We make store equipment and sell it through dealers, who install and service it. Supermarket staff now walk the aisles looking for empty shelves and wrong labels, and we want a shelf-scanning robot that does this among shoppers.

1. We expect to sell 150 a year.
2. It must pass doors 2,030 mm high, stand within 660 x 660 mm, and turn round in an aisle 900 mm wide.
3. It runs 150 to 300 mm from the shelf edge, on one side, at 0.25 m/s. It photographs everything from 200 to 1,750 mm above the floor without gaps. Goods up to 300 mm behind the edge must be sharp.
4. Between aisles it travels at 1 m/s or more. From its top speed it stops within 0.7 m on a floor with a friction of 0.4.
5. It climbs 1:12 ramps and crosses 8 mm door lips.
6. It weighs no more than 110 kg, and does not fall when pushed with 70 N at a height of 1.5 m from any side.
7. Functions that protect people meet PL d of ISO 13849-1. It stops if it touches someone while backing or turning, stays off stairs, and shows its state to people ahead and behind.
8. It works 4 hours on a charge at a mean draw of 330 W, from a 25.6 V battery system. Our dock has two sprung pins, 48 mm apart and 105 mm above the floor, which reach 25 mm into the robot's rear.
9. Stores reach 30 °C and are full of lint. Store staff must be able to clean whatever keeps the lint out without opening the body.
10. Authorised staff can push a dead robot away. Shoppers cannot.
11. Dealers replace bumped lower covers with the robot on its wheels, lift no more than 12 kg of battery at once, and swap one camera without realigning the others.

The designer's answer:

**What the camera column must see**

At 150 mm from the shelf the lens stands about 171 mm from the goods. A 3.2 mm lens on an upright 6.17 x 4.55 mm sensor then takes in about 330 mm of height and 243 mm of width.

One camera on a lift loses at once. At 0.25 m/s its picture's width passes in about a second, so it would have to sweep 1.5 m of shelf every second, beside shoppers. I take seven fixed cameras, 215 mm apart, whose pictures overlap by 115 mm.

A level lens at the lowest place, 385 mm up, would see down only to about 220 mm. That module tilts down by 10 degrees and reaches about 130 mm. The top one tilts up and reaches about 1,930 mm. Beside these two the overlap falls to about 55 mm.

Each lens steps through three focus zones. At five frames a second each zone returns after 0.6 s, or 150 mm of travel, which leaves 93 mm of overlap. Two lamps flank each camera, turned by 3 and 12 degrees. A foam hood round each lens keeps the pane from mirroring lamps into it.

**Turning in 900 mm puts the wheels in the middle**

Driven wheels at the rear with castors in front would be simpler. With wheels 230 mm behind the middle, the front corner swings out by about 570 mm. From the middle of an aisle that takes 1,140 mm, and even from its edge about 880, which leaves no room to steer. Two driven wheels on the middle line sweep about 380 mm, or 760 mm across. They stand 430 mm apart, with castors ahead and behind.

**Six wheels that all stay on the floor**

On a rigid frame, front castors on an 8 mm lip would lift the drive wheels 5 mm clear (8 x 256 / 411). So the chassis rests on three pivots. On each side a milled bogie arm joins the drive wheel to a rear castor, and a swinging beam joins the front castors. An 8 mm lip turns a bogie by up to 2.5 degrees against the chassis as its wheel rises, and 1.6 as it falls; it has 4.5 and 3.

A coil spring, compressed from 76 to 52 mm, gives about 160 N on a 72 mm arm. That moves about 45 N per side from castor to drive wheel (160 x 72 / 256). Stiff rubber springs and dampers hold the tall body upright. The bogie pivots lie only 70 mm above the floor, so that a braked wheel skids before it can lever the chassis up.

**Torque, bearings and brakes**

At the limit of 110 kg, a 1:12 ramp takes 90 N, rolling about 22 N, and acceleration at 0.5 m/s² takes 55 N. On 100 mm radius that is 8.3 N m per wheel. A 150 W motor of 0.48 N m through 25:1 is rated at 10 N m after losses and peaks at 20. An 8 mm lip needs about 10 N m as each row of wheels meets it. At 3,000 rpm the 200 mm wheels give 1.26 m/s.

The tyre's middle lies between two 6004 bearings, so the gearbox shaft carries torque and not the robot's weight.

Each brake holds 25 N m, or 250 N at the floor, which is more than the tyre can grip. The drive wheels carry about 48 % of the weight by estimate. A skid then takes 1.26² / (2 x 0.4 x 9.81 x 0.48) = 0.42 m, plus 0.13 m to react. I allow 0.6 m. Braking also shifts load to the front castors. The stop stays within 0.7 m down to a share of 36 %; the true share must be worked out. A key-locked handle lifts both brakes through cables while it is pulled, and springs back.

**Seeing people, and touching them gently**

A 29 mm gap above the skirt lets a safety scanner look out at 240 mm, with a field of 0.9 m ahead. Four corner sensors look down through the same gap. The front pair meets the floor 0.77 m ahead of the castors, beyond the stopping distance.

The skirt is one floating ring on four rubber mounts, and its rim leads mast and light band by 8 mm. It switches a safety edge after about 3.5 mm and can give 13 mm, or 12 sideways, where a rib in its rear meets the block of the dock's contacts. At 0.1 m/s braking takes 2.7 mm, which leaves about 6 mm, or 0.06 s, for the electronics and brakes. Except at the rear, an upright leg meets the rigid mast or light band after only 8 mm. That leaves 1.8 mm, or 0.02 s, so it may be touched firmly, if slowly. Before release the rim must lead by more, or the stop come sooner. Backing, turning and docking are therefore held to 0.1 m/s. An opal light band and a lit front panel show the state.

The rear castors swing out to nearly 294 mm behind the middle, as far as the plain skirt's face. Cut away over them, the skirt would end about 93 mm above the floor, and a toe could slip under and meet a castor when the robot backs. So its rear steps out by 18 mm low down, to 314 mm, and reaches down to 30 mm above the floor. This leaves the castors 16 mm, 3 more than the skirt can give. The step ends below the safety edges, which keep their places; a rim moved back as far would graze the rear drop sensors' beams. Two ribs inside pass a toe's push on to the whole skirt. The dock's contacts sit on a block 72 mm long, as with one of 54 mm the pins would fall 9 mm short.

**A tall mast on a small footprint**

The mast's spine is an aluminium extrusion, bolted to the chassis and stayed by the top deck near 673 mm. With a hinged foot, a 70 N push at 1.5 m would load the stay with 187 N. The chassis is 6.35 mm steel, low down. The battery sits 57 mm away from the middle, opposite the mast.

I estimate the centre of mass at 436 mm and tipping toward the shelf at 18 degrees. At 85 kg that is 834 x 436 x tan 18° / 1,500 = 79 N for a rigid body. But the front beam swings 2.4 degrees before its stop, and a lean as large would leave 68 N.

**Energy and clean air**

Two 25.6 V, 36 Ah packs hold 1,843 Wh, or 5.6 hours at 330 W. One pack would last 2.8. Computers take 145 W and lamps 94 W.

Carrying off 330 W at a 10 K rise needs about 99 m³/h. A 120 mm fan rated at 160 m³/h draws through one filter mat in the rear shell and keeps the body under slight pressure, so gaps leak outward. Two fans send part of this air up the mast.

**Making 150 a year**

Large covers are vacuum-formed: 4 mm ABS for the skirt and 3 mm PC-ABS above. This asks for draft and generous radii, and spares injection tools half a metre wide. The rear skirt comes off its tool backward, so that its step is no undercut. Of the covers, only the mast cap and the small camera housing on top are moulded, because they need bosses inside. Decks and most brackets are laser-cut and bent, posts and spine are sawn profile, and drive parts are milled or turned. The air intake's box, the lit panel's box and some small holders are sintered nylon.

Gearmotors, castors, dampers, scanner, safety controller, computers and packs are bought.

**Cables, assembly and service**

The camera modules' power and data climb the spine in separate side channels. Motor leads hang in loops to the bogies, and the hood's leads are long enough to lift it with them plugged in.

The base is built on a stand: pivot blocks, bogies, beam, drivers, tray and posts. Then it stands on its wheels for the lower deck, the bench-built mast, the upper decks, packs and covers. The skirt's halves part at four screws and slide off forward and backward. Packs leave at the side away from the mast. Each camera module sits on dowels and is calibrated alone.

**Verdict on each need**

1. Volume: met by the processes chosen.
2. Size: met, at 594 x 607 x 1,947 mm, turning in about 760 mm.
3. Coverage: met on paper, 130 to 1,930 mm at the nearest run. Sharpness over the full depth is to be tested.
4. Speed: met, 1.26 m/s. Stopping in about 0.6 m is to be tested.
5. Ramp and lip: torque is sufficient. From a standstill a drive wheel needs a friction of tan(arccos(92 / 100)) = 0.43 to climb the lip, and about 0.5 to push the rear castors over it, so on a floor of 0.4 it needs a run-up or a grippier tyre. Either must be worked out; grip on a lip is to be tested.
6. Mass: met. The budget is 85 kg; the thick chassis and bogies may bring it to about 97 kg. Push: not shown. The estimate is 79 N against 70 N, but 68 N at full lean; the beam needs stiffer rubber springs or the packs a place further from the mast, to be tested. The weak spot is a backward push, which begins to lift the front castors at about 50 N and leans the body about 2 degrees at 75 N. This stays open: 53 mm of the allowed length is free for moving the bogie pivots and rear castors back.
7. Safety: scanner and controller are rated PL d, drop sensors and safety edges not yet. The whole chain's level must be calculated; the chain and its reaction in 0.06 s, or 0.02 s for an upright leg, are to be tested. Touch is missed above the skirt: contact below 225 mm stops the robot, but contact with only the body or mast higher up does not. Before release, body and mast must get touch sensing that triggers the same stop. Still to be worked out are a kind that reaches PL d, how it covers both without hiding pane, vents and sensors, and how far it must give at 0.1 m/s. The model has no such sensing yet. Stair sensing reaches far enough, and the lights face both ways.
8. Energy: met, 5.6 hours at 330 W. The mean draw is to be tested. The dock's pins meet contacts 16 mm behind the skirt's face.
9. Lint: met; the mat comes out behind four outside screws. Temperature is to be tested.
10. Dead robot: met by the keyed release.
11. Service: met; skirt off on its wheels, 9 kg per pack, cameras on dowels.

design.py (build123d, millimetres) builds the pieces and their assembly, and ends with product, the parts list, where each made piece names the folder of its shop programs. Its other words: bodies: what moves as one, the first standing still; joins: how the copies of a body hold; joints: a tree, each at 0 in the pose drawn; stops: copies that meet at the end of a range; couples: gears, screws, belts and cables; followers: pushed along until they touch; rolls: how it runs on the floor; springs: their two ends; cables: drawn only; order: each copy with the way it comes from, and how far; show: about six seconds of the product at work; along: threaded on before the wire is fixed; bends: pressed aside as the other moves; yearly: how many are made in a year; spec: the ratings, loads, sizes and flows of such a product; drives: what moves each axis; tolerances: datums, sizes and fits that matter, by piece. Part 1 of 5:

FILE: design.py
"""Shelf-scanning robot: a two-wheel drive base, a tapered body and one fixed camera mast. It travels toward -y and scans toward +x."""
import math
from functools import cache

from build123d import *


# ---------------------------------------------------------------- stock
STEEL, ALU, TRAY_T, BEZEL_T, MASK_T = 6.35, 3.04, 1.9, 1.52, 1.21
WALL, SKIRT_WALL, BOND, PCB, PAD = 3, 4, 0.15, 1.6, 0.3
CLEAR = {2: 2.4, 2.5: 2.9, 3: 3.4, 4: 4.5, 5: 5.5, 6: 6.6, 8: 9}
SLEEVE, COVER_HOLE, PANE_HOLE = (5.5, 4.2, 3.2), 6.6, 7.5  # the screws seat on sleeves, so that the long covers and the pane can grow with heat
PITCH = {2: 0.4, 2.5: 0.45, 3: 0.5, 4: 0.7, 5: 0.8, 6: 1, 8: 1.25, 12: 1.75}
CLINCH = {4: (5.4, 7.9, 2), 8: (10.5, 12.7, 5.5)}  # shank, body, height
WIDE_WASHER, THICK_WASHER, WASHERS = (18, 6.4, 1.6), (17, 6.4, 3), {4: (9, 4.3, 0.8), 5: (10, 5.3, 1), 6: (12, 6.4, 1.6), 8: (16, 8.4, 1.6)}
EDGE_BREAK = 0.3  # on both faces of the large sheets that a hand meets: cut on the router and left undrawn
STANDOFF_D, CABLE_HOLE, MAST_HOLE, SLIP, DOWEL_GRIP, DOWEL_PLAY, LEAD_IN = 4.2, 36, 16, 0.03, 0.03, 0.1, 0.4

# ---------------------------------------------------------------- skin
BOW, SEAM = 4000, 2  # radius of the bowed faces; gap between covers
SKIRT_Z, GAP_Z, BAND_Z, SHELL_Z, SEAM_Z = 27, 225, 254, 268, 645
# rows: height, tilt, half width, front, rear, front corner, rear corner
BAND_PLAN = (275, -285, 292, 45, 45)
SEAM_PLAN = (246, -248, 276, 45, 68)
SKIRT_LEAD = 8  # the skirt is the bumper: its rim stands so far proud of light band and mast, all round
SKIRT_ROWS = [(z, 0, *(v + math.copysign(proud, v) for v in BAND_PLAN)) for z, proud in ((SKIRT_Z, 1), (GAP_Z, SKIRT_LEAD))]
SHELL_ROWS = [(SHELL_Z + 0.5, 0, *BAND_PLAN), (456, 0, 263, -270, 284, 45, 56), (SEAM_Z - 1, 0, *SEAM_PLAN)]
HOOD_ROWS = [(SEAM_Z + 1, 0, *SEAM_PLAN), (762, 6, 233, -229, 271, 45, 68), (879, 12, 218, -208, 267, 45, 68)]
SHOULDER_RISE, SHOULDER_LEAN, SHOULDER_IN = 62, (8, 11, 2), (52, 100, 70)  # sides, front, rear
BLISTER_Z, BLISTER_TUCK = (50, 120), 39
TUCK, SKIRT_RIM, SHELL_EDGE, FLANGE, SPLIT_Y = 20, 22, 7, 26, 65
HATCH_W, HATCH_Z, HATCH_GAP, HATCH_SCREW = 410, (35, 157), 1.2, (194, 38)
HATCH_MID = 99
# Below its safety edges the skirt steps out behind the rear castors. Heel: half width, rear, corner radius; rib: length, depth, place.
HEEL, HEEL_START, HEEL_Z, HEEL_TUCK, HEEL_RIB = (256, 314, 60), 150, (30, 156), 28, (130, 28, 127)
SEAM_SCREW_Y, SHELL_SCREW_Z = SPLIT_Y - 9, (305, 590)
LUG, LUG_OFFSET, SHELL_LUG_L, SKIRT_LUG_Z, HATCH_RIB = (30, 92, 6), 8, 24, (108, 172), (330, -262)
PANEL_W, PANEL_H, PANEL_R, PANEL_Z = 212, 140, 24, 788
SLOT_W, SLOT_H, SLOT_RUN = 250, 14, 22
ARCH_Y, ARCH_H = (-190, 160), 15
LINER_T, LINER_Z, LOUVRE_Y, LOUVRE_PITCH, LOUVRE_COUNT = 2, (SEAM_Z + 1.5, SEAM_Z + 30), -135, 8, 31
LINER_ZONE, VENT_ZONE = ((-140, 140), (-300, -200), LINER_Z), ((-300, -200), (ARCH_Y[0] + 5, ARCH_Y[1] - 5), LINER_Z)
BROW_W, BROW_Z, BROW_OUT = 232, (590, 622), 9
PORT_X, PORT_Z, PORT_W, PORT_H = 20, 574, 40, 28
BUTTON_AT, BUTTON_HOLE = (38, -88), 22.5
SERVICE_W, SERVICE_TOP, SERVICE_Y = 150, 795, 249
DOCK_WINDOW, DOCK_Z = (92, 44), 105
BAND_W, LIP_IN, LIP_TOP, LED_GROOVE, LED_FLOOR, LED_RUN_OUT = 17.5, 4.5, 273.05, (8, 14.5), 2, 5
DARK_HALF, DARK_Y, DARK_R, DARK_PLAY = 260, (-164, 278), 38, 0.6  # ahead of the dark band the gap is open, for the scanner
DROP_PORT = (22, 4.5, 36)  # width, sill and the tab under it
INTAKE_Z, GRILLE, GRILLE_SUNK, GRILLE_WEB, GRILLE_SCREWS, GRILLE_SLOTS = 530, (200, 160, 9), 1.2, 4, (186, 146), (24, 7, 62)  # count, pitch and length of the slots
FILTER_MAT, INTAKE_DEPTH, INTAKE_FAN, INTAKE_FAN_HOLES = (172, 132, 10), 32, (120, 25), 105
TAB, TAB_X, TAB_Y = (20, 3), 110, (-105, 20, 70, 140)

MAST_X, MAST_Y, MAST_HALF, MAST_TOP = (112, 303), 45, 120, 1814
MAST_R, MAST_DRAFT, WINDOW_HALF = (45, 25), 2, 87
MAST_BROW = [(1396, 0), (1406, 7), (1620, 0)]  # height, how far the front stands out
MAST_EYE_X, MAST_EYES = 254, [(1541, 24, 24), (1478, 24, 44), (1441, 24, 20)]  # height, width, length
MAST_LOW_EYES = [(259, 1399, 30, 10), (254, 1401, 24, 16)]  # for the heads that watch the floor
MAST_OPEN = (158, 720)  # inside the body the covers leave the spine free
COVER_SCREW_Z, COVER_SCREW_Y = [1667 - 264 * k for k in range(4)], 20
VENT_Z, VENT_Y, VENT_W = [1724 + 7 * k for k in range(12)], (6, 44), 4
CAP_TOP, TOP_X, TOP_Y, TOP_H, PLINTH_Y, PLINTH_H = 1825, (182, 276), (-70, -4), 122, 95, 14
TOP_PANE, PANE_T, MOULD_DRAFT, TOP_EDGE_R = (74, 100), 2, 1, 3
INSIDE_R, TOP_BOSS_D, TOP_WELL = WALL / 2, 13, (8.5, 0.6)  # inside corners of the mouldings; a screw's well and the radius at its floor

# ---------------------------------------------------------------- drive base
WHEEL_D, TYRE_W, RIM_D, TRACK, RATIO = 200, 40, 188, 430, 25
PEG_COUNT, PEG_D, PEG_L, WHEEL_WAY = 16, 8, 3.5, (62, 174, 2.5)
CHASSIS_Z, CHASSIS_HALF, CHASSIS_Y, CHASSIS_LIP, CHASSIS_BEND, WAIST = 152, 244, (-257, 264), 50, 9, (189, 104)
FLOOR_Z = CHASSIS_Z + STEEL
# The skirt floats on four rubber mounts. After 3.5 mm of its lead it has switched a safety edge, and it can give 13 mm before it meets anything rigid, or 12 mm sideways, where a heel rib meets the contact block.
SKIRT_MOUNT, SKIRT_MOUNT_AT, SKIRT_MID, SPOOL = (25, 40, 10), (205, 194.5), sum(CHASSIS_Y) / 2, (7, 12, 6.4)  # spool: foot's height, neck's diameter and height
SPOOL_Z, FORK_REACH, FORK_PLAY = FLOOR_Z + SKIRT_MOUNT[1], (17, 20), 0.4
BUFFER, BUFFER_Z, BUFFER_X, BUFFER_Y, SIDE_LIP = (50, 25, 28), CHASSIS_Z + 36, 105, (-170, 177), 76
BUFFER_SCREWS, BUFFER_LEAD, BUFFER_SPOUT, TRAY_WINDOW = 32, 8, 8, (90, 190)
# along the wheel's axis, from the robot's middle
ENCODER_X, BRAKE_X, MOTOR_X, GEARBOX_X, BRACKET_X, HOUSING_X, AXLE_X, BEARING_X = 4, 18, 42, 102, 160, 185, 167, 197
GEAR_FRAME, GEAR_PILOT, GEAR_PCD, GEAR_SHAFT, GEAR_KEY, GEAR_END = 60, 40, 52, 14, 5, 190  # 60 mm planetary gearbox face
BRACKET_T, BRACKET_R, BRACKET_SINK, BRACKET_THREAD = HOUSING_X - BRACKET_X, 42, (9.5, 5.5), 10
BRACKET_MID = BRACKET_X + BRACKET_T / 2
BEARING_ID, BEARING_OD, BEARING_W, SPACER_W, SHOULDER_D = 20, 42, 12, 6, 26  # bearing 6004
HOUSING_PCD, HOUSING_FLANGE, HOUSING_D, HOUSING_BORE, HOUSING_SPIGOT = 64, (76, 8), 52, 34, 3
CIRCLIP_X, CIRCLIP_D = BEARING_X + 2 * BEARING_W + SPACER_W, 44.5  # groove for DIN 472 ring 42
HUB_X, HUB_WEB, HUB_BOSS, RIM_BORE, HUB_HOLES = CIRCLIP_X + SPACER_W, 7, (44, 19), 174, (6, 56, 25)
AXLE_HEAD, AXLE_SOCKET, SOCKET_KEYWAY, AXLE_L = (30, 28), 23.5, 22.5, HUB_X + HUB_BOSS[1] - 0.5 - AXLE_X
KEY_W, KEY_L, KEY_SUNK, KEY_X, END_WASHER = 6, 16, 3.5, HUB_X + 9, (32, 4)  # DIN 6885 key 6 x 6

CASTORS = {"Front": (100, 30, 125, 30, 56), "Rear": (75, 25, 103, 28, 48)}  # wheel, its width, height, trail, crown
STEM, STEM_THREAD, FRONT_CASTOR, REAR_CASTOR = (12, 18), 21, (BRACKET_MID, -185), (BRACKET_MID, 228)
# The chassis rides on three pivots: a bogie on each side joins drive wheel and rear castor, and a swinging beam joins the front castors.
# A coil spring on each bogie adds load to its drive wheel. Rubber springs on the bogies' tails and on the beam hold the body level, and two dampers on each bogie slow its pitching both ways.
PIVOT_Y, PIVOT_DROP, BOGIE_RANGE, BOGIE_PADS = 136, 32, (-4.5, 3), (-172, -86, 86, 105)
RUBBER, TAIL_RUBBER_ARM, BEAM_RUBBER_X = (20, 15, 6), 52, 100  # diameter, height, stud
COIL_WIRE, COIL_D, COIL_TURNS, COIL_FREE, COIL_FITTED = 2.5, 22, 8, 76, 52
DAMPER, DAMPER_STROKE, DAMPER_TIP, DAMPER_NUT, DAMPER_ARM = (12, 1, 55), 12, 10, (14, 4), 72  # thread M12 x 1 and its length
RUBBER_SEAT_Z, COIL_SEAT_Z = CHASSIS_Z - RUBBER[1], CHASSIS_Z - COIL_FITTED
BOGIE_DROP, BOGIE_BOSS, BOGIE_BLOCK_H = 82, 17, 101.6  # the bogies' pivots lie low, so that a braked wheel skids before it can lever the chassis up
PIVOT_Z, BEAM, BEAM_HOLES, BEAM_HOLE_D, BEAM_FACING = CHASSIS_Z - PIVOT_DROP, (374, 41.275, 25.4), (38, 66), 22, 38
BEAM_Z, BEAM_STEP_X, BEAM_NOTCH = 103, 135, 28
BUSH_ID, BUSH_OD, BUSH_FLANGE, BUSH_L, END_PLAY = 20, 23, (30, 1.5), 10, 0.15  # flanged plain bearing ISO 3547, 20 x 23 x 11.5
PIN_JOURNAL, PIN_SHANK, PIN_COLLAR, BUSH_SEAT = BUSH_ID - 0.04, (BUSH_ID + 0.05, 40), 3, BUSH_OD - 0.02
PIN_Z = (-BUSH_FLANGE[1] - END_PLAY, BRACKET_T + BUSH_FLANGE[1] + END_PLAY)
PIVOT_BLOCK, BLOCK_SCREWS, BLOCK_THREAD, DOWEL_DEPTH = (50.8, 45), (34, 29), 16, 8
BLOCK_FACE, GUIDE, GUIDE_X, GUIDE_GAP = PIN_Z[0] - PIN_COLLAR, (19.05, 32), 140, 0.6
PILLAR_D, PILLARS = 15.875, [(s * x, y) for x, y in ((76, -226), (168, -80), (75, 232)) for s in (-1, 1)]  # they carry the fixed floor inside the skirt
SKIRT_FLOOR = [(88, -238), (88, -148), (136, -100), (186, -100), (186, 155), (142, 155), (100, 197), (100, 245)]
GUARD_LIFT, GUARD_INSET, GUARD_POSTS = 70, 4, [(166, -231), (180, -40), (180, 40), (166, 238)]
GUARD_OPENING = [(160, -145), (175, -160), (222, -160), (222, -78), (170, -78), (170, 78), (222, 78), (222, 180), (159, 212), (159, 252)]
GUARD_Z = FLOOR_Z + GUARD_LIFT
DARK_Z = GUARD_Z + BEZEL_T

BATTERY, BATTERY_AT, MAT_T, TRAY_LIP, TRAY_SCREWS, ROD_SPAN, ROD_L = (175, 290, 106), (-57, 35), 4, 30, (120, 264), 320, 250
BATTERY_Z = [FLOOR_Z + TRAY_T + MAT_T + k * (BATTERY[2] + MAT_T) for k in (0, 1)]  # two packs, each light enough to lift out
BATTERY_TOP, PACK_SOCKETS, PACK_SOCKET_Z, PACK_SOCKET = BATTERY_Z[1] + BATTERY[2], (-85, 67, 37, -45), (45, 90), (24, 14, 8)
HANDLE_WELL, HANDLE, HAND_ROOM, TRAY_FLARE = (90, 120, 36), (22, 10), 45, 10
LIDAR, LIDAR_HEAD, LIDAR_WAY, LIDAR_SHEET = (80, 80, 52), (64, 95), 70, 1.52  # it scans 67 above its base: in the middle of the dark gap
LIDAR_Y, LIDAR_Z, LIDAR_HOLES, LIDAR_FEET = -196, 173, 56, (122, 30)
SAFETY_AT, SAFETY, SAFETY_EARS = (-97, -205), (86, 96, 46), (100, 0)
FUSE_AT, CONTACTOR_AT, FLOOR_HOLES, EAR_SPAN = (75, -170), (75, -222), [(110, -58), (10, 203), (60, 185)], 68
FUSE, CONTACTOR = (56, 50, 28), (56, 40, 50)
DRIVER, DRIVER_AT, DRIVER_LIFT, DRIVER_PEGS = (100, 90), (79, -122), 12, [(-7.7, 36.3), (3.7, 36.3)]
# One drop sensor at each corner looks out through the middle of the dark gap, 8 mm clear of skirt and deck, and meets the floor 0.77 m ahead of the castors.
# A stop from full speed takes 0.6 m on a floor of friction 0.4, with 0.1 s to react.
DROP_AT, DROP_SPLAY, DROP_TILT, DROP_SENSOR = [(185, -199), (185, 206)], 10, 20, (12, 26, 22)
DROP_HOLES, DROP_FEET, DROP_BRACKET, DROP_SLOT = 36, (-14, 30), (21, 24, 50, 13), (62, 30, 41)
DOCK_BLOCK, DOCK_Y, DOCK_SCREW, CONTACT, CONTACT_X = (100, 72, 72), 223, (35, 234), (30, 36, 3.04), 24

# ---------------------------------------------------------------- frame and equipment
POST, POST_CORE, POST_THREAD, POSTS = 30, 6.8, 20, [(-195, -130), (195, -130), (-110, 232), (110, 232)]
BAND_DECK_Z, GEAR_DECK_Z, TOP_DECK_Z = BAND_Z - BOND - ALU, 435, SEAM_Z - 1 - WALL - ALU
BAND_TOP, DECK_TOP, POST_L = BAND_DECK_Z + ALU, TOP_DECK_Z + ALU, TOP_DECK_Z - FLOOR_Z
ANGLE, ANGLE_T, ANGLE_W, ANGLE_HOLE, POST_CROSS, POST_DOWELS = 31.75, 6.35, 25, 19, 6.2, 27.8
ANGLE_TURNS = {BAND_DECK_Z: (90, 90, 180, 0), GEAR_DECK_Z: (-90, -90, 180, 0)}
RISERS, RELEASE_HOLE = [(135, -112), FLOOR_HOLES[2]], (38, 135)  # power and data cables, and the brakes' pull cables, pass the decks here
GEAR_DECK, GEAR_WINDOWS = (225, -200, 258), [(116, 150), (70, 200)]  # air leaves through a window under each computer
FAN, FAN_HOLES, TOP_VENTS, TOP_VENT_D = (80, 25), 71.5, [(x, -70) for x in (-135, -45, 45)], 76
# bought cases: place, size, spacing of their screws
NAVIGATOR, GRAPHICS = ((-130, 5), (140, 180, 60), (156, 130)), ((28, 20), (120, 220, 120), (100, 236))
SWITCH, IMU = ((-110, 165), (110, 70, 28), (80, 0)), ((-15, 190), (36, 36, 16), (24, 0))
CONVERTERS = [((x, -150), (110, 60, 35), (90, 0)) for x in (-95, 45)]
MOUNT = (15, 15)
POWER_BOARD, POWER_AT, POWER_LIFT = (170, 130), (-80, 90), 10
ANTENNAS = [(60, -160), (-190, 170)]
TOF, TOF_HOLES, TOF_Y, PORT_Y, PORT_KNEE, PORT_TILT, PORT_LEG = (44, 20, 22), 34, -210, -242, 604, 25, (18, 34)
SHELL_SCREWS = [(-229, 30), (-226, -140), (-110, -229), (110, -229), (226, -140), (-228, 100), (-150, 258), (150, 258), (225, 190)]
STUDS, STUD_Z, STUD_BLOCK, GROMMET_HOLE = [(-165, -203), (165, -203), (-165, 230), (165, 230)], 650, (20, 28), 10
STAY_Z, STAY_W, SERVICE_FEET = (662, 684), 90, [(x, 226) for x in (-74, 0, 74)]
STOP_AT, MAIN_SWITCH_AT, REAR_TOF_AT, SPEAKER_AT, SPEAKER_HOLES = (0, 765), (-38, 722), (38, 678), (-36, 678), 48
RELEASE_AT, RELEASE_PULL, LEVER_PIVOT, LEVER_ARM, LEVER_SWING = (38, 722), 6, (-20, BRAKE_X + 9.5), 31, 11
PANEL_BOARD, PANEL_HOLE, LIGHT_BOX_DEPTH = (190, 120), 3.7, 34  # wide holes take up the printed box's scatter

# ---------------------------------------------------------------- mast
FOOT, FOOT_X, FOOT_SCREWS, FOOT_DOWELS = (120, 160, 19.05), 104, [(x, y) for x in (-47, -14) for y in (-71, 0, 71)], [(-30, -45), (-30, 45)]  # all screws stand clear of the mast
FOOT_SINK, SPINE_WALL, SPINE_THREAD, SPINE_MITRE = (11, 7), 6, 18, 60
SPINE_BACK, LOOM_AT = MAST_X[0] + WALL + 0.5, (131, 50)
SPINE_X, SPINE_HALF, SPINE_Z, SPINE_TOP = 164, 40, FLOOR_Z + FOOT[2], 1800
SPINE_PORTS = [(x, y) for x in (-41, -7) for y in (-33.5, 33.5)]
MODULE_Z, MODULE_TILT = [385 + 215 * k for k in range(7)], 10
MODULE_L, MODULE_SCREWS, MODULE_DOWELS, MODULE_FOOT, MODULE_ACCESS = 124, (44, 110), [(20, 30), (-20, -30)], 4, 8.5
CAMERA_X, CAMERA_HALF, PLANE_T, WING, LAMP_ANGLES = 40, 33, 5, 43, (3, 12)
CAMERA_BOARD, LAMP_BOARD, LENS_HOLES, SINK, SINK_BASE, SINK_GAP = (60, 96), (34, 96), 30, (36, 40, 20), 6, 1.5
LAMP_AT, LAMP_HOLES, REFLECTOR, LAMP_OPENING = 24, 86, (36.6, 30, 0.61), ((21, 73), (-61, 85))
SPACER = (47.625, 63.5, 3)
LENS_OPENING, LENS_HOOD_WALL, LENS_HOOD_DEPTH = (28, 38, 4), 5, 12  # the opening stands upright, as the image sensor does
WEDGE_X, WEDGE_HALF, WEDGE_SCREWS = 44, 72, (44, 178)
RIB_Z, RIB_HALF, RIB_LIP, RIB_SCREW, RIB_HOLE = [513 + 430 * k for k in range(3)] + [SPINE_TOP], 113, 26, (20, 17), (199, -70)
WINDOW_X, WINDOW_Z, WINDOW_SCREW_Y = MAST_X[1] - 2 * WALL, (BAND_Z + 1, MAST_TOP - 1), 78
RIB_END, RIB_FAN, FAN_RIBS = WINDOW_X + WALL - SLEEVE[2] - MASK_T, (217, 0), (2, 3)
RIB_NOTCH, RIB_ACCESS = (148, 65), 8
DEPTH, DEPTH_X, DEPTH_HOLES = (25, 90, 25), WINDOW_X - 18, 45
EYE_BAR, EYE_BAR_Z, EYE_BAR_HOLES, EYE_FEET = (38, 26, 170), 1475, 120, (20, 64)
EYE_BAR_Y, FLOOR_EYE_Z, FLOOR_EYE_TILT = 89, 1406, 45
CAP_SCREWS = [(x, MAST_Y + y) for x in (197, 247) for y in (-32, 32)]
TOP_POST, TOP_POST_H, TOP_EYE_Z, TOP_EYE_HOLES, TOP_THREADS, POST_SUNK = 22.225, 96, 70, 15, {6: 14, 2: 4}, 3
TOP_AT = (sum(TOP_X) / 2, sum(TOP_Y) / 2)

ON = (Align.CENTER, Align.CENTER, Align.MIN)
UP, DOWN = (0, 0, 1), (0, 0, -1)


# ================================================================ helpers
def sin(a):
    return math.sin(math.radians(a))


def cos(a):
    return math.cos(math.radians(a))


def tan(a):
    return math.tan(math.radians(a))


def grid(w, h, at=(0, 0)):
    """The corners of a w x h pattern; two points if one size is nought."""
    return [(at[0] + x, at[1] + y) for x in sorted({-w / 2, w / 2}) for y in sorted({-h / 2, h / 2})]


def ring(d, count, start=0):
    return [(d / 2 * cos(start + 360 * k / count), d / 2 * sin(start + 360 * k / count)) for k in range(count)]


def both_sides(points):
    return [(s * x, y) for s in (-1, 1) for x, y in points]


def board_holes(size):
    return grid(size[0] - 10, size[1] - 10)


def facing(point, way):
    """A place whose z points along way."""
    return Plane(origin=point, z_dir=way).location


def block(x, y, z):
    """A box between two values on each axis."""
    return Solid.make_box(x[1] - x[0], y[1] - y[0], z[1] - z[0], Plane(origin=(x[0], y[0], z[0])))


def rod(d, z0, z1, at=(0, 0)):
    return Solid.make_cylinder(d / 2, z1 - z0, Plane(origin=(*at, z0)))


def drill(plane, points, d, depth):
    """Holes into the open part, from the plane inward."""
    add([plane.location * rod(d, -depth, 0, p) for p in points], mode=Mode.SUBTRACT)


def tap(plane, points, d, depth):
    """Blind threads, with three pitches of drilled hole below them."""
    drill(plane, points, d, depth)
    drill(plane, points, round(d - PITCH[d] + 0.01, 1), depth + 3 * PITCH[d])


def ream(plane, points, d, depth):
    """Blind seats that grip a dowel, with a millimetre of drilled hole below them."""
    drill(plane, points, d - DOWEL_GRIP, depth)
    drill(plane, points, d - 0.2, depth + 1)


def outline(points):
    """A face from corners (x, y) or (x, y, radius)."""
    edges, ends = [], []
    for a, b, c in zip(points[-1:] + points[:-1], points, points[1:] + points[:1]):
        r, a, b, c = b[2] if len(b) > 2 else 0, Vector(*a[:2]), Vector(*b[:2]), Vector(*c[:2])
        u, v = (a - b).normalized(), (c - b).normalized()
        half = u.get_angle(v) / 2
        ends.append((b + u * r / tan(half), b + v * r / tan(half)))
        edges.append([Edge.make_three_point_arc(ends[-1][0], b + (u + v).normalized() * (r / sin(half) - r), ends[-1][1])] if r else [])
    for k, (here, there) in enumerate(zip(ends, ends[1:] + ends[:1])):
        if (here[1] - there[0]).length > 1e-6:
            edges[k].append(Edge.make_line(here[1], there[0]))
    face = Face(Wire([e for some in edges for e in some]))
    return face if face.normal_at().Z > 0 else -face


def strip(points, t, r):
    """The section of a bent sheet: points run along one face, and the metal lies to their left."""
    ways = [(Vector(*b) - Vector(*a)).normalized() for a, b in zip(points, points[1:])]
    near, far = [], []
    for p, u, v in zip(points, ways[:1] + ways, ways + ways[-1:]):
        turn, m = u.cross(v).Z, u + v
        q = Vector(*p) + Vector(-m.Y, m.X) * t / (1 + u.dot(v))
        radii = (0, 0) if abs(turn) < 1e-9 else (r + t, r) if turn > 0 else (r, r + t)
        near.append((*p, radii[0]))
        far.append((q.X, q.Y, radii[1]))
    return outline(near + far[::-1])


def flange(at, turn, width, height, t, down=False, r=None, flare=0):
    """A flange on a sheet that lies from z = 0 to t. at: the middle of its outer face; turn: the way it looks; flare: how far it leans out."""
    r = r or t
    way = [(-t - r, t), (0, t), (0, t - height)] if down else [(height * tan(flare), height), (0, 0), (-t - r, 0)]
    section = Plane.XZ.offset(-width / 2) * strip(way[::-1], t, r)
    return Pos(*at) * Rot(0, 0, turn) * Solid.extrude(section, (0, -width, 0))


def turned(points):
    """A half section (radius, z), ready to revolve about z."""
    return Plane.XZ * outline(points)


# ================================================================ the skin
def plan(half, front, rear, r_front, r_rear, inset=0):
    """The body seen from above: four bowed faces and four round corners."""
    half, long, mid, big = half - inset, (rear - front) / 2 - inset, (front + rear) / 2, BOW - inset
    side, nose, corner = Vector(half - big, 0), Vector(0, long - big), {}
    way = (nose - side).normalized()
    for j, r in ((-1, r_front - inset), (1, r_rear - inset)):
        hub = (side + nose) / 2 + Vector(-way.Y, way.X) * math.sqrt((big - r) ** 2 - (nose - side).length ** 2 / 4)
        a, b = (hub - nose).normalized(), (hub - side).normalized()
        for i in (-1, 1):
            corner[i, j] = [(i * p.X, mid + j * p.Y) for p in (hub + a * r, hub + (a + b).normalized() * r, hub + b * r)]
    points = [*corner[1, -1], (half, mid), *corner[1, 1][::-1], (0, mid + long), *corner[-1, 1], (-half, mid), *corner[-1, -1][::-1], (0, mid - long), corner[1, -1][0]]
    return Wire([Edge.make_three_point_arc(*points[k:k + 3]) for k in range(0, 16, 2)])


def section(z, tilt, *row, inset=0):
    return Pos(0, 0, z) * Rot(-tilt, 0, 0) * plan(*row, inset)


def carried_on(a, b, z):
    """The row at height z on the straight line through two rows."""
    return tuple(u + (v - u) * (z - a[0]) / (b[0] - a[0]) for u, v in zip(a, b))


@cache
def skirt_skin(inset=0, top=GAP_Z):
    """The skirt as one solid, with the blister in which the mast's line runs on to the floor, and the heel in which the rear castors swing."""
    tub = Solid.make_loft([section(*carried_on(*SKIRT_ROWS, z), inset=inset) for z in (SKIRT_Z + inset, top)], True)
    tub = tub.fillet(TUCK - inset, tub.edges().group_by(Axis.Z)[0])
    wires = []
    for z, tuck in ((BLISTER_Z[0] + inset / 4, BLISTER_TUCK), (BLISTER_Z[1] + inset / 4, 0), (top, 0)):
        back = inset + (GAP_Z - z) * tan(MAST_DRAFT)
        x, y, r = (size + SKIRT_LEAD for size in (MAST_X[1] - back - tuck, MAST_HALF - back, MAST_R[1] - inset))
        wires.append(Pos(0, MAST_Y, z) * outline([(180, -y, r), (x, -y, r), (x, y, r), (180, y, r)]).outer_wire())
    (x, y, r), drop, start = (size - inset for size in HEEL), inset * tan(22.5), HEEL_START + inset
    steps = ((HEEL_Z[0] - 2 * inset, 0), (HEEL_Z[1] - drop, 0), (HEEL_Z[1] - drop + HEEL_TUCK, HEEL_TUCK))  # the inner skin runs out below, so that the heel has no floor
    heel = [Pos(0, 0, z) * outline([(-x, start, r), (x, start, r), (x, y - tuck, r), (-x, y - tuck, r)]).outer_wire() for z, tuck in steps]
    return tub.fuse(Solid.make_loft(wires, True)).fuse(Solid.make_loft(heel, True))


@cache
def shell_skin(inset=0):
    rows = [*SHELL_ROWS[:2], carried_on(*SHELL_ROWS[1:], SHELL_ROWS[2][0] - inset)]
    solid = Solid.make_loft([section(*row, inset=inset) for row in rows])
    return solid.fillet(SHELL_EDGE - inset, solid.edges().group_by(Axis.Z)[-1])


@cache
def hood_skin(inset=0):
    z, tilt, half, front, rear, *radii = HOOD_ROWS[-1]
    shoulder = []
    for t in (k / 6 for k in range(7)):
        a, b, c = (2 * t * (1 - t) * lean + t * t * far for lean, far in zip(SHOULDER_LEAN, SHOULDER_IN))
        shoulder.append(section(z + (SHOULDER_RISE - inset) * t * (2 - t), tilt, half - a, front + b, rear - c, *radii, inset=inset * (1 - t * t)))
    return Solid.make_loft([section(*row, inset=inset) for row in HOOD_ROWS]).fuse(Solid.make_loft(shoulder))


def mast_plan(inset=0, front=0):
    """The mast seen from above; both halves lean in from the seam, for draft."""
    (x0, x1), (r0, r1), half = (MAST_X[0] + inset, MAST_X[1] - inset), (r - inset for r in MAST_R), MAST_HALF - inset
    a, b = (half + front) * tan(MAST_DRAFT), half * tan(MAST_DRAFT)
    return Pos(0, MAST_Y) * outline([(x0, 0), (x0 + a, -half - front, r0), (x1 - a, -half - front, r1), (x1, 0), (x1 - b, half, r1), (x0 + b, half, r0)])


@cache
def mast_skin(inset=0, brow=False, past=0):
    rows = [(z + inset / 3, out) for z, out in MAST_BROW] if brow else []
    return Solid.make_loft([Pos(0, 0, z) * mast_plan(inset, out).outer_wire() for z, out in [(BAND_Z + 0.5 - past, 0), *rows, (MAST_TOP + past, 0)]], True)


def mast_notch():
    """What the body's shells and decks leave free for the mast."""
    x, y, r = MAST_X[0], MAST_HALF + SEAM, MAST_R[0] + SEAM
    return Pos(0, MAST_Y) * outline([(x - 1, -y, r), (340, -y), (340, y), (x - 1, y, r)])


def touch(skin, start, way, x_dir=(1, 0, 0)):
    """The tangent plane where a ray from outside meets a skin."""
    point, normal = min(skin.find_intersection_points(Axis(start, way)), key=lambda hit: (hit[0] - Vector(start)).length)
    normal = normal if normal.dot(Vector(way)) < 0 else -normal
    return Plane(point, Vector(x_dir) - normal * normal.dot(Vector(x_dir)), normal)


HATCH_SEATS = [touch(skirt_skin(), (s * HATCH_SCREW[0], -400, HATCH_MID), (0, 1, 0), (s, 0, 0)) for s in (-1, 1)]
SEAM_SEATS = [touch(skirt_skin(), (s * 400, SEAM_SCREW_Y, z), (-s, 0, 0), (0, 1, 0)) for s, z in zip((-1, 1), SKIRT_LUG_Z)]
SHELL_SEATS = [touch(shell_skin(), (-400, SEAM_SCREW_Y, z), (1, 0, 0), (0, 1, 0)) for z in SHELL_SCREW_Z]
INTAKE_SEAT = touch(shell_skin(), (0, 400, INTAKE_Z), (0, -1, 0), (-1, 0, 0))
PANEL_SEAT = touch(hood_skin(), (0, -400, PANEL_Z), (0, 1, 0))
BUTTON_SEAT = touch(hood_skin(), (*BUTTON_AT, 1100), DOWN)
PORT_SEAT = touch(shell_skin(WALL), (PORT_X, -400, PORT_Z), (0, 1, 0))
COVER_SEATS = [Plane((MAST_X[0] + COVER_SCREW_Y * tan(MAST_DRAFT), MAST_Y + s * COVER_SCREW_Y, 0), UP, (-cos(MAST_DRAFT), s * sin(MAST_DRAFT), 0)) for s in (-1, 1)]
FRONT, BEHIND, INBOARD = Plane.XZ, Plane((0, 0, 0), (-1, 0, 0), (0, 1, 0)), Plane((0, 0, 0), (0, -1, 0), (-1, 0, 0))


# ================================================================ covers
def rounded(w, h, r, at=(0, 0)):
    return outline([(at[0] + x, at[1] + y, r) for x, y in ((-w / 2, -h / 2), (w / 2, -h / 2), (w / 2, h / 2), (-w / 2, h / 2))])


def mirrored(side, r):
    """A face from the corners of its right half."""
    return outline([(x, y, r) for x, y in side] + [(-x, y, r) for x, y in side[::-1]])


def belly_openings(way):
    """All of the skirt's underside but a rim, and the room in which the front castors swing."""
    wheel, _, _, trail, _ = CASTORS["Front"]
    castors = [Pos(*at) * Face(Wire.make_circle(trail + wheel / 2 + 6)) for at in both_sides([FRONT_CASTOR])]
    return [Face(plan(*SKIRT_ROWS[0][2:], SKIRT_RIM)), *[*castors, rounded(HATCH_W + 2 * HATCH_GAP, 70, 8, (0, -265))] * (way < 0)]


def hatch_opening():
    return rounded(HATCH_W + 2 * HATCH_GAP, HATCH_Z[1] - HATCH_Z[0] + 2 * HATCH_GAP, 3.3, (0, sum(HATCH_Z) / 2))


def dock_window():
    return rounded(*DOCK_WINDOW, 8, (0, DOCK_Z))


def skirt_half(way):
    """The halves part at the side seams, and slide off to the front and to the rear while the robot stands on its wheels."""
    with BuildPart() as skirt:
        add(skirt_skin())
        add(skirt_skin(SKIRT_WALL, GAP_Z + 5), mode=Mode.SUBTRACT)
        add(block((-320, 320), sorted((SPLIT_Y + way * SEAM / 4, way * 320)), (0, BAND_Z)), mode=Mode.INTERSECT)
        for opening in belly_openings(way):
            extrude(opening, SKIRT_Z + TUCK, UP, mode=Mode.SUBTRACT)
        if way < 0:
            extrude(FRONT.offset(258) * hatch_opening(), 40, mode=Mode.SUBTRACT)
            for seat in SEAM_SEATS:
                drill(seat.offset(1), grid(0, 2 * HATCH_SCREW[1]), CLEAR[4], 2 * SKIRT_WALL)
        else:
            extrude(BEHIND.offset(270) * dock_window(), 50, mode=Mode.SUBTRACT)
    return skirt.part


def make_front_skirt():
    return skirt_half(-1)


def make_rear_skirt():
    return skirt_half(1)


def make_skirt_fork():  # bonded into each corner of the skirt; it slides onto a rubber mount's spool
    (x, y), (inner, mouth), slot = SKIRT_MOUNT_AT, FORK_REACH, (SPOOL[1] + FORK_PLAY) / 2
    walls = Pos(0, -SKIRT_MID) * Face(plan(*carried_on(*SKIRT_ROWS, SPOOL_Z + SPOOL[0])[2:], SKIRT_WALL + BOND))
    jaw = [(slot + 3, -mouth, 0), (slot, 6 - mouth, 0), (slot, slot, slot)]
    prongs = outline([(-inner, 120), (-inner, -mouth, 3), *((-u, v, r) for u, v, r in jaw), *jaw[::-1], (100, -mouth), (100, 120)])
    with BuildPart() as fork:
        extrude((walls & Pos(x, y) * prongs).face(), LUG[2] / 2, both=True)
    return fork.part


def make_hatch():
    with BuildPart() as hatch:
        add(skirt_skin())
        add(skirt_skin(SKIRT_WALL, GAP_Z + 5), mode=Mode.SUBTRACT)
        add(block((-HATCH_W / 2, HATCH_W / 2), (-300, -258), HATCH_Z), mode=Mode.INTERSECT)
        for seat in HATCH_SEATS:
            drill(seat.offset(1), grid(0, 2 * HATCH_SCREW[1]), CLEAR[4], 2 * SKIRT_WALL)
    return hatch.part


def make_hatch_lug():
    with BuildPart() as lug:
        extrude(rounded(*LUG[:2], 3, (LUG_OFFSET, 0)), -LUG[2])
        drill(Plane.XY, grid(0, 2 * HATCH_SCREW[1]), 5, LUG[2])
    return lug.part


def make_shell_lug():  # holds the shells flush at their seam
    with BuildPart() as lug:
        extrude(rounded(LUG[0], SHELL_LUG_L, 3, (LUG_OFFSET, 0)), -LUG[2])
        drill(Plane.XY, [(0, 0)], 5, LUG[2])
    return lug.part


def make_hatch_rib():  # stiffens the hatch, so that a foot moves the whole skirt onto its safety edges
    behind = Face(plan(*carried_on(*SKIRT_ROWS, HATCH_MID)[2:], SKIRT_WALL + BOND))
    with BuildPart() as rib:
        extrude((behind & rounded(HATCH_RIB[0], 100, 10, (0, HATCH_RIB[1] - 50))).face(), LUG[2], UP)
    return rib.part


def make_heel_rib():  # does the same for the rear skirt, above each castor's wheel
    w, deep = HEEL_RIB[0] / 2, HEEL_RIB[1]
    with BuildPart() as rib:
        extrude(outline([(-w, -deep, 10), (w, -deep, 10), (w, 0), (-w, 0)]), LUG[2] / 2, both=True)
    return rib.part


DROPS = [Pos(s * x, y, BAND_TOP) * Rot(0, 0, math.copysign(90 - s * DROP_SPLAY, y)) for x, y in DROP_AT for s in (-1, 1)]
DROP_SEAT = Rot(0, 90 + DROP_TILT, 0) * Pos(-DROP_BRACKET[3], 0, 0)


def band_tabs(play=0):
    """Where the dark band's tabs stand in the guard below and in the deck above."""
    ends = [Pos(s * TAB_X, y - math.copysign(WALL / 2, y)) for y in DARK_Y for s in (-1, 1)]
    sides = [Pos(s * (DARK_HALF - WALL / 2), y) * Rot(0, 0, 90) for y in TAB_Y for s in (-1, 1)]
    return [place * rounded(TAB[0] + 3 * play, WALL + play, 0) for place in ends + sides]


DROP_PORTS = [round(s * (DROP_AT[1][0] + (DARK_Y[1] - DROP_AT[1][1]) * tan(DROP_SPLAY))) for s in (-1, 1)]


def port_tabs(play=0):
    return [rounded(DROP_PORT[2] + 3 * play, WALL + play, 0, (x, DARK_Y[1] - WALL / 2)) for x in DROP_PORTS]


def dark_band(way):
    """Half of the recessed band: way is -1 for the front and 1 for the rear."""
    end, y, high = MAST_Y + way * 0.5, DARK_Y[way > 0], BAND_DECK_Z - DARK_PLAY - DARK_Z
    with BuildPart() as band:
        path = [(way * DARK_HALF, end), (way * DARK_HALF, y), (-way * DARK_HALF, y), (-way * DARK_HALF, end)]
        extrude(strip(path, WALL, DARK_R - WALL), high)
        extrude([Pos(0, 0, -TAB[1]) * tab for tab in band_tabs() if way * (tab.center().Y - MAST_Y) > 0], high + 2 * TAB[1], UP)
        if way > 0:  # open ports for the rear drop sensors
            extrude(port_tabs(), TAB[1], DOWN)
            extrude([BEHIND.offset(y) * rounded(DROP_PORT[0], 2 * (high - DROP_PORT[1]), 3, (x, high)) for x in DROP_PORTS], -WALL, mode=Mode.SUBTRACT)
    return band.part


def make_front_dark_band():
    return dark_band(-1)


def make_dark_band():
    return dark_band(1)


def band_half(way, outer, inner, play=0.25):
    """One half of a ring that follows the light band's outline, from the side seam round to the mast."""
    keep = outline([(-300, SPLIT_Y + way * play), (0, SPLIT_Y + way * play), (0, MAST_Y + way * (MAST_HALF + SEAM + play)), (300, MAST_Y + way * (MAST_HALF + SEAM + play)), (300, way * 320), (-300, way * 320)])
    return (Face(plan(*BAND_PLAN, outer), [plan(*BAND_PLAN, inner)]) & keep).face()


def light_band(way):
    with BuildPart() as band:
        extrude(band_half(way, 0, BAND_W), SHELL_Z - BAND_Z, UP)
        extrude(band_half(way, LIP_IN, BAND_W), LIP_TOP - BAND_Z, UP)  # the lip locates the shell
        extrude(Pos(0, 0, LED_FLOOR) * band_half(way, *LED_GROOVE, -LED_RUN_OUT), LIP_TOP - BAND_Z, UP, mode=Mode.SUBTRACT)  # the LED strip sticks to its inner wall and shines outward
    return band.part


def make_front_light_band():
    return light_band(-1)


def make_rear_light_band():
    return light_band(1)


def make_led_strip(way):
    with BuildPart() as led:
        extrude(band_half(way, LED_GROOVE[1] - 2, LED_GROOVE[1] - 0.05, 3), 10, UP)
    return led.part


def port():
    w, h = PORT_W / 2, PORT_H / 2
    return Pos(PORT_X, PORT_Z) * outline([(-w + 3, -h, 6), (w - 3, -h, 6), (w, h, 4), (-w, h, 4)])


def intake_opening():
    return rounded(GRILLE[0] + 2, GRILLE[1] + 2, GRILLE[2] + 1, (0, INTAKE_Z))


def lower_shell(way):
    with BuildPart() as shell:
        add(shell_skin())
        add(shell_skin(WALL), mode=Mode.SUBTRACT)
        add(block((-300, 300), sorted((SPLIT_Y + way * SEAM / 4, way * 320)), (200, 700)), mode=Mode.INTERSECT)
        extrude(Pos(0, 0, SEAM_Z) * Face(plan(*SEAM_PLAN, FLANGE)), 10, DOWN, mode=Mode.SUBTRACT)
        extrude(mast_notch(), 700, UP, mode=Mode.SUBTRACT)
        drill(Plane.XY.offset(SEAM_Z), [p for p in SHELL_SCREWS if way * (p[1] - SPLIT_Y) > 0], CLEAR[4], 6)
        if way < 0:
            extrude(FRONT.offset(240) * port(), 40, mode=Mode.SUBTRACT)
            for seat in SHELL_SEATS:
                drill(seat.offset(1), [(0, 0)], CLEAR[4], 2 * WALL)
        else:
            extrude(BEHIND.offset(260) * intake_opening(), 40, mode=Mode.SUBTRACT)
    return shell.part


def make_front_shell():
    return lower_shell(-1)


def make_rear_shell():
    return lower_shell(1)


GRILLE_SEAT = GRILLE_SUNK + BEZEL_T


def make_intake_box():
    """All cooling air comes in here, through one mat that is changed from outside. It leaves by the drive bay, the side vent and the mast, and so keeps dust out of them."""
    (w, h, t), (wide, high, r), flange_z = FILTER_MAT, GRILLE, -9
    with BuildPart() as box:
        extrude(Pos(0, 0, flange_z) * rounded(wide + 20, high + 20, r + 8), -flange_z)
        add(INTAKE_SEAT.location.inverse() * shell_skin(WALL + BOND), mode=Mode.INTERSECT)
        extrude(Pos(0, 0, flange_z) * rounded(*GRILLE), -flange_z - GRILLE_SEAT)
        extrude(Pos(0, 0, flange_z) * rounded(w + 6, h + 6, 6), -GRILLE_SEAT - t - 3 - flange_z)
        extrude(Pos(0, 0, flange_z) * rounded(w - 4, h - 4, 6), -INTAKE_DEPTH - flange_z)
        extrude(rounded(w, h, 3), -GRILLE_SEAT - t, mode=Mode.SUBTRACT)
        extrude(rounded(w - 10, h - 10, 3), LUG[2] - INTAKE_DEPTH, mode=Mode.SUBTRACT)
        extrude([Pos(x, 0, -GRILLE_SEAT - t) * rounded(2.5, h - 8, 0) for x, _ in grid(w / 3, 0)], -5)  # they back the mat
        fan_seat = Plane((0, 0, -INTAKE_DEPTH), (1, 0, 0), DOWN)
        drill(fan_seat, [(0, 0)], INTAKE_FAN[0] - 4, LUG[2])
        drill(fan_seat, grid(INTAKE_FAN_HOLES, INTAKE_FAN_HOLES), 5, LUG[2])
        drill(Plane.XY, grid(*GRILLE_SCREWS), 5, -flange_z)
    return box.part


def make_intake_grille():
    count, pitch, long = GRILLE_SLOTS
    with BuildPart() as grille:
        extrude(rounded(*GRILLE), BEZEL_T)
        with BuildSketch(), GridLocations(pitch, long + GRILLE_WEB, count, 2):
            SlotOverall(long, VENT_W, 90)
        extrude(amount=BEZEL_T, mode=Mode.SUBTRACT)
        drill(Plane.XY.offset(BEZEL_T), grid(*GRILLE_SCREWS), CLEAR[4], BEZEL_T)
    return grille.part


def make_sensor_brow():
    """The wedge that shades the port under the front seam."""
    low, high = (-touch(shell_skin(), (0, -400, z), (0, 1, 0)).origin.Y for z in BROW_Z)
    with BuildPart() as brow:
        side = outline([(-low - BROW_OUT + 2, BROW_Z[0], 2), (-high - 1.2, BROW_Z[1]), (-240, BROW_Z[1]), (-240, BROW_Z[0])])
        extrude(Plane.YZ * side, BROW_W / 2, both=True)
        add(shell_skin(-BOND), mode=Mode.SUBTRACT)
    return brow.part


def make_port_window():
    with BuildPart() as window:
        extrude(rounded(PORT_W + 14, PORT_H + 14, 5), -PANE_T)
    return window.part


def panel_opening():
    return rounded(PANEL_W, PANEL_H, PANEL_R, (0, PANEL_Z))


def front_slot():
    z, w = SEAM_Z + 1, SLOT_W / 2
    return outline([(-w - SLOT_RUN, z - SLOT_H), (w + SLOT_RUN, z - SLOT_H), (w - SLOT_RUN, z + SLOT_H, 20), (SLOT_RUN - w, z + SLOT_H, 20)])


def side_arch():
    """Drawn as seen from the left, where the front lies to the right."""
    z, (a, b) = SEAM_Z + 1, (-y for y in ARCH_Y)
    edges = [Edge.make_three_point_arc((a, z), ((a + b) / 2, z + ARCH_H), (b, z)), *Wire.make_polygon([(b, z), (b - 20, z - 3.5), (b - 20, z - 20), (a + 20, z - 20), (a + 20, z - 3.5), (a, z)], False).edges()]
    return Face(Wire(edges))


def service_notch(grow=0):
    return rounded(SERVICE_W + 2 * grow, 2 * (SERVICE_TOP + grow - SEAM_Z), 14 + grow, (0, SEAM_Z))


def make_hood():
    with BuildPart() as hood:
        add(hood_skin())
        add(hood_skin(WALL), mode=Mode.SUBTRACT)
        extrude(mast_notch(), 1100, UP, mode=Mode.SUBTRACT)
        extrude([FRONT.offset(195) * panel_opening(), FRONT.offset(195) * front_slot()], 70, (0, -1, 0), mode=Mode.SUBTRACT)
        extrude(INBOARD.offset(225) * side_arch(), 40, (-1, 0, 0), mode=Mode.SUBTRACT)
        extrude(BEHIND.offset(255) * service_notch(), 40, mode=Mode.SUBTRACT)
        drill(BUTTON_SEAT.offset(2), [(0, 0)], BUTTON_HOLE, 8)
    return hood.part


LINER_IN = WALL + BOND + LINER_T
SLOT_WINDOWS = [rounded(48, 11, 5.5, (x, SEAM_Z + 9.5)) for x in (-52, 0, 52)]  # two bars divide the slot; the depth sensor looks through its middle
LOUVRES = [rounded(VENT_W, 10, VENT_W / 2, (-LOUVRE_Y - LOUVRE_PITCH * k, SEAM_Z + 10)) for k in range(LOUVRE_COUNT)]

def hood_lining(zone):
    """A black strip that is bonded inside the hood, behind one of its slots."""
    with BuildPart() as liner:
        add(block(*zone))
        add(hood_skin(LINER_IN), mode=Mode.SUBTRACT)
        add(hood_skin(WALL + BOND), mode=Mode.INTERSECT)
    return liner.part


def make_front_liner():
    with BuildPart() as liner:
        add(hood_lining(LINER_ZONE))
        extrude([FRONT.offset(220) * window for window in SLOT_WINDOWS], 40, mode=Mode.SUBTRACT)
    return liner.part


def make_side_vent():
    with BuildPart() as vent:
        add(hood_lining(VENT_ZONE))
        extrude([INBOARD.offset(225) * slot for slot in LOUVRES], 40, (-1, 0, 0), mode=Mode.SUBTRACT)
    return vent.part


def make_service_frame():  # closes the gap between hood and service panel
    with BuildPart() as frame:
        extrude(BEHIND.offset(SERVICE_Y + 1.5) * service_notch(12), 40)
        add(block((-200, 200), (200, 300), (SEAM_Z + 2, SERVICE_TOP + 35)), mode=Mode.INTERSECT)
        add(hood_skin(WALL + BOND), mode=Mode.INTERSECT)
        extrude(BEHIND.offset(230) * service_notch(0.5), 70, mode=Mode.SUBTRACT)
    return frame.part


STUD_WALLS = [touch(hood_skin(WALL + BOND), (x, 2 * y, STUD_Z + STUD_BLOCK[1] / 2), (0, -y, 0)) for x, y in STUDS]
STUD_PLACES = [Plane((x, y, STUD_Z), (wall.z_dir.X, wall.z_dir.Y, 0), UP).location for (x, y), wall in zip(STUDS, STUD_WALLS)]


def stud_block(k):  # bonded to the hood's wall in a jig that has the top deck's four holes; it carries the insert for a ball stud
    (w, h), wall = STUD_BLOCK, Plane(STUD_PLACES[k].inverse() * STUD_WALLS[k].location)
    reach = lambda z: wall.origin.X + (h / 2 - z) * wall.z_dir.Z / wall.z_dir.X
    with BuildPart() as holder:
        extrude(Plane.XZ * outline([(-8, 0), (reach(0), 0), (reach(h), h), (reach(h) - 4, h), (6, 13, 4), (-8, 13, 2)]), w / 2, both=True)
        drill(Plane((0, 0, 0), z_dir=DOWN), [(0, 0)], 5, 10)
    return holder.part


def make_front_stud_block():
    return stud_block(0)


def make_rear_stud_block():
    return stud_block(2)


DIFFUSER_SUNK = 1.2


def make_diffuser():
    with BuildPart() as diffuser:
        extrude(rounded(PANEL_W - 1, PANEL_H - 0.5, PANEL_R), -WALL)
    return diffuser.part


def make_light_box():
    seat = DIFFUSER_SUNK + WALL + 0.05
    with BuildPart() as box:
        extrude(Pos(0, 0, -9) * rounded(PANEL_W + 22, PANEL_H + 22, PANEL_R + 8), 9)
        add(PANEL_SEAT.location.inverse() * hood_skin(WALL + BOND), mode=Mode.INTERSECT)
        extrude(Pos(0, 0, -8) * rounded(PANEL_W - 5, PANEL_H - 5, 10), 8 - LIGHT_BOX_DEPTH)
        extrude(Pos(0, 0, -seat) * rounded(PANEL_W + 1, PANEL_H + 1, PANEL_R), seat, mode=Mode.SUBTRACT)
        extrude(rounded(PANEL_W - 10, PANEL_H - 10, PANEL_R - 4), 5 - LIGHT_BOX_DEPTH, mode=Mode.SUBTRACT)
        extrude(rounded(PANEL_BOARD[0] - 20, PANEL_BOARD[1] - 10, 6), -LIGHT_BOX_DEPTH, mode=Mode.SUBTRACT)
        drill(Plane((0, 0, -LIGHT_BOX_DEPTH), (1, 0, 0), DOWN), board_holes(PANEL_BOARD), 4, 5)
    return box.part


def mast_eyes(way):
    """The sensor openings, as seen from the front or from behind."""
    eyes = [(MAST_EYE_X, *eye) for eye in MAST_EYES] + [MAST_LOW_EYES[way > 0]]
    return [rounded(w, h, min(w, h) / 2, (-way * x, z)) for x, z, w, h in eyes]


def mast_vents(way):
    return [rounded(VENT_Y[1] - VENT_Y[0], VENT_W, VENT_W / 2, (-MAST_Y - way * sum(VENT_Y) / 2, z)) for z in VENT_Z]


def mast_cover(way):
    span = lambda near, far: sorted((MAST_Y + way * near, MAST_Y + way * far))
    with BuildPart() as cover:
        add(mast_skin(0, way < 0))
        add(mast_skin(WALL, way < 0, 2), mode=Mode.SUBTRACT)
        add(block((100, 320), span(SEAM / 2, 140), (200, 1900)), mode=Mode.INTERSECT)
        add(block((280, 320), span(0, WINDOW_HALF + 1), (200, 1900)), mode=Mode.SUBTRACT)
        add(block((100, MAST_OPEN[0]), span(0, 140), (200, MAST_OPEN[1])), mode=Mode.SUBTRACT)
        face = (FRONT if way < 0 else BEHIND).offset(MAST_HALF + way * MAST_Y - 12)
        extrude([face * eye for eye in mast_eyes(way)], 30, mode=Mode.SUBTRACT)
        extrude([INBOARD.offset(-125) * vent for vent in mast_vents(way)], 20, mode=Mode.SUBTRACT)
        drill(COVER_SEATS[way > 0].offset(1), [(z, 0) for z in COVER_SCREW_Z], COVER_HOLE, 2 * WALL)
    return cover.part


def make_front_mast_cover():
    return mast_cover(-1)


def make_rear_mast_cover():
    return mast_cover(1)


WINDOW_SCREW_Z = [BAND_Z + 1 + RIB_SCREW[1], *(z - RIB_SCREW[1] for z in RIB_Z)]
WINDOW_SCREWS = [(y, z) for z in WINDOW_SCREW_Z for y in (-WINDOW_SCREW_Y, WINDOW_SCREW_Y)]
WINDOW_MID, WINDOW_H = sum(WINDOW_Z) / 2, WINDOW_Z[1] - WINDOW_Z[0]
MODULE_TILTS = [MODULE_TILT, 0, 0, 0, 0, 0, -MODULE_TILT]  # about y: the lowest looks down, the highest up
LENS_Z = [z - (RIB_END - SPINE_X - WEDGE_X) * tan(tilt) for z, tilt in zip(MODULE_Z, MODULE_TILTS)]


def make_scan_window():
    with BuildPart() as window:
        extrude(rounded(2 * WINDOW_HALF, WINDOW_H, 2, (0, WINDOW_MID)), WALL)
        drill(Plane.XY.offset(WALL), WINDOW_SCREWS, PANE_HOLE, WALL)
    return window.part


def make_baffle():  # masks the pane and carries the lens hoods
    (near, far), (low, high) = LAMP_OPENING
    with BuildPart() as baffle:
        extrude(rounded(2 * WINDOW_HALF - 2, WINDOW_H, 2, (0, WINDOW_MID)), MASK_T)
        extrude([rounded(*LENS_OPENING, (0, z)) for z in LENS_Z], MASK_T, mode=Mode.SUBTRACT)
        extrude([rounded(far - near, high - low, 6, (s * (near + far) / 2, z + (low + high) / 2)) for z in LENS_Z for s in (-1, 1)], MASK_T, mode=Mode.SUBTRACT)
        extrude([rounded(DEPTH[1] - 6, DEPTH[2] - 5, 6, (0, z + DEPTH[2] / 2)) for z in RIB_Z[:3]], MASK_T, mode=Mode.SUBTRACT)
        drill(Plane.XY.offset(MASK_T), WINDOW_SCREWS, CLEAR[4], MASK_T)
    return baffle.part


def make_lens_hood():  # black foam round the lens, up to the baffle: no lamp can be mirrored into it by the pane
    (w, h, r), wall = LENS_OPENING, LENS_HOOD_WALL
    with BuildPart() as hood:
        extrude(rounded(w + 2 * wall, h + 2 * wall, r + wall), LENS_HOOD_DEPTH)
        extrude(rounded(w, h, r), LENS_HOOD_DEPTH, mode=Mode.SUBTRACT)
    return hood.part


def make_bezel():  # its edges hold the mast covers down
    with BuildPart() as bezel:
        extrude(rounded(2 * WINDOW_HALF + 16, WINDOW_H, 4, (0, WINDOW_MID)), BEZEL_T)
        extrude(rounded(2 * LAMP_OPENING[0][1], WINDOW_H - 50, 12, (0, WINDOW_MID)), BEZEL_T, mode=Mode.SUBTRACT)
        drill(Plane.XY.offset(BEZEL_T), WINDOW_SCREWS, CLEAR[4], BEZEL_T)
    return bezel.part


CAP_RIM = MAST_TOP + 1.5


def cap_hollow():
    with BuildPart() as hollow:
        extrude(Pos(0, 0, CAP_RIM) * mast_plan(WALL), CAP_TOP - CAP_RIM - WALL, UP, taper=MOULD_DRAFT)
        fillet(hollow.edges().group_by(Axis.Z)[-1], INSIDE_R)
    return hollow.part


def make_mast_cap():
    ceiling, top = CAP_TOP - WALL, Plane.XY.offset(CAP_TOP)
    long, lean = ceiling - SPINE_TOP, (ceiling - SPINE_TOP) * tan(MOULD_DRAFT)
    with BuildPart() as cap:
        extrude(Pos(0, 0, CAP_RIM) * mast_plan(), CAP_TOP - CAP_RIM, UP, taper=MOULD_DRAFT)
        fillet(cap.edges().group_by(Axis.Z)[-1], 4)
        add(cap_hollow(), mode=Mode.SUBTRACT)
        for y in {y for _, y in CAP_SCREWS}:  # ribs, bosses and the post's seat
            extrude(Pos(sum(MAST_X) / 2, y, ceiling + 0.5) * Face(Wire.make_rect(MAST_X[1] - MAST_X[0] - 5.5, 1.8)), 6, DOWN, taper=MOULD_DRAFT)
        add([Pos(*p, SPINE_TOP) * Solid.make_cone(4.6, 4.6 + lean, long) for p in CAP_SCREWS])
        add([Pos(*p, SPINE_TOP) * Solid.make_cone(CLEAR[4] / 2 + lean, CLEAR[4] / 2, long) for p in CAP_SCREWS], mode=Mode.SUBTRACT)
        extrude(Pos(*TOP_AT, ceiling) * rounded(TOP_POST + 6, TOP_POST + 6, 3), POST_SUNK, DOWN)
        extrude(top * rounded(TOP_POST + 0.5, TOP_POST + 0.5, 0.2, TOP_AT), -POST_SUNK, mode=Mode.SUBTRACT)
        drill(top, CAP_SCREWS, CLEAR[4], WALL)
        drill(top, [TOP_AT], CLEAR[6], 10)
        drill(top, [(RIB_HOLE[0], MAST_Y + RIB_HOLE[1])], MAST_HOLE, WALL)
    return cap.part


TOP_W, TOP_D, PLINTH_L, TOP_EYE = TOP_X[1] - TOP_X[0], TOP_Y[1] - TOP_Y[0], PLINTH_Y - TOP_AT[1], TOP_EYE_Z - POST_SUNK
TOP_FRONT = Plane((0, TOP_H / 2 * tan(MOULD_DRAFT) - TOP_D / 2, TOP_H / 2), (1, 0, 0), (0, -cos(MOULD_DRAFT), sin(MOULD_DRAFT)))
TOP_SIDES = [Plane((TOP_W / 2, 0, TOP_EYE), z_dir=(1, 0, 0)), Plane((0, TOP_D / 2, TOP_EYE), z_dir=(0, 1, 0))]
TOP_SCREWS, TOP_EYE_D = [(x - TOP_AT[0], y - TOP_AT[1]) for x, y in CAP_SCREWS], 20


def top_hollow():
    """The rooms under head and plinth. Their ceilings run into the walls and the screws' bosses with a radius of half the wall."""
    w, end, ceiling = TOP_W / 2 - 1 - WALL, PLINTH_L - WALL, PLINTH_H - WALL
    with BuildPart() as hollow:
        half = [(w - 7, TOP_D / 2, 4), (w, TOP_D / 2 - 1.5, 2), (w, end, 5)]
        extrude(outline(half + [(-x, y, r) for x, y, r in half[::-1]]), ceiling, taper=MOULD_DRAFT)
        add([Pos(*p) * Solid.make_cone(TOP_BOSS_D / 2, TOP_BOSS_D / 2 + ceiling * tan(MOULD_DRAFT), ceiling) for p in TOP_SCREWS], mode=Mode.SUBTRACT)
        fillet(hollow.edges().group_by(Axis.Z)[-1], INSIDE_R)
        extrude(rounded(TOP_W - 2 * WALL, TOP_D - 2 * WALL - 1, 5, (0, 0.5)), TOP_H - WALL, taper=MOULD_DRAFT)
        fillet(hollow.edges().group_by(Axis.Z)[-1], INSIDE_R)
    return hollow.part


def screw_wells():
    (d, r), lean = TOP_WELL, (PLINTH_H - WALL) * tan(MOULD_DRAFT)
    well = Solid.revolve(turned([(0, WALL), (d / 2, WALL, r), (d / 2 + lean, PLINTH_H), (0, PLINTH_H)]), 360, Axis.Z)
    return [Pos(*p) * well for p in TOP_SCREWS]
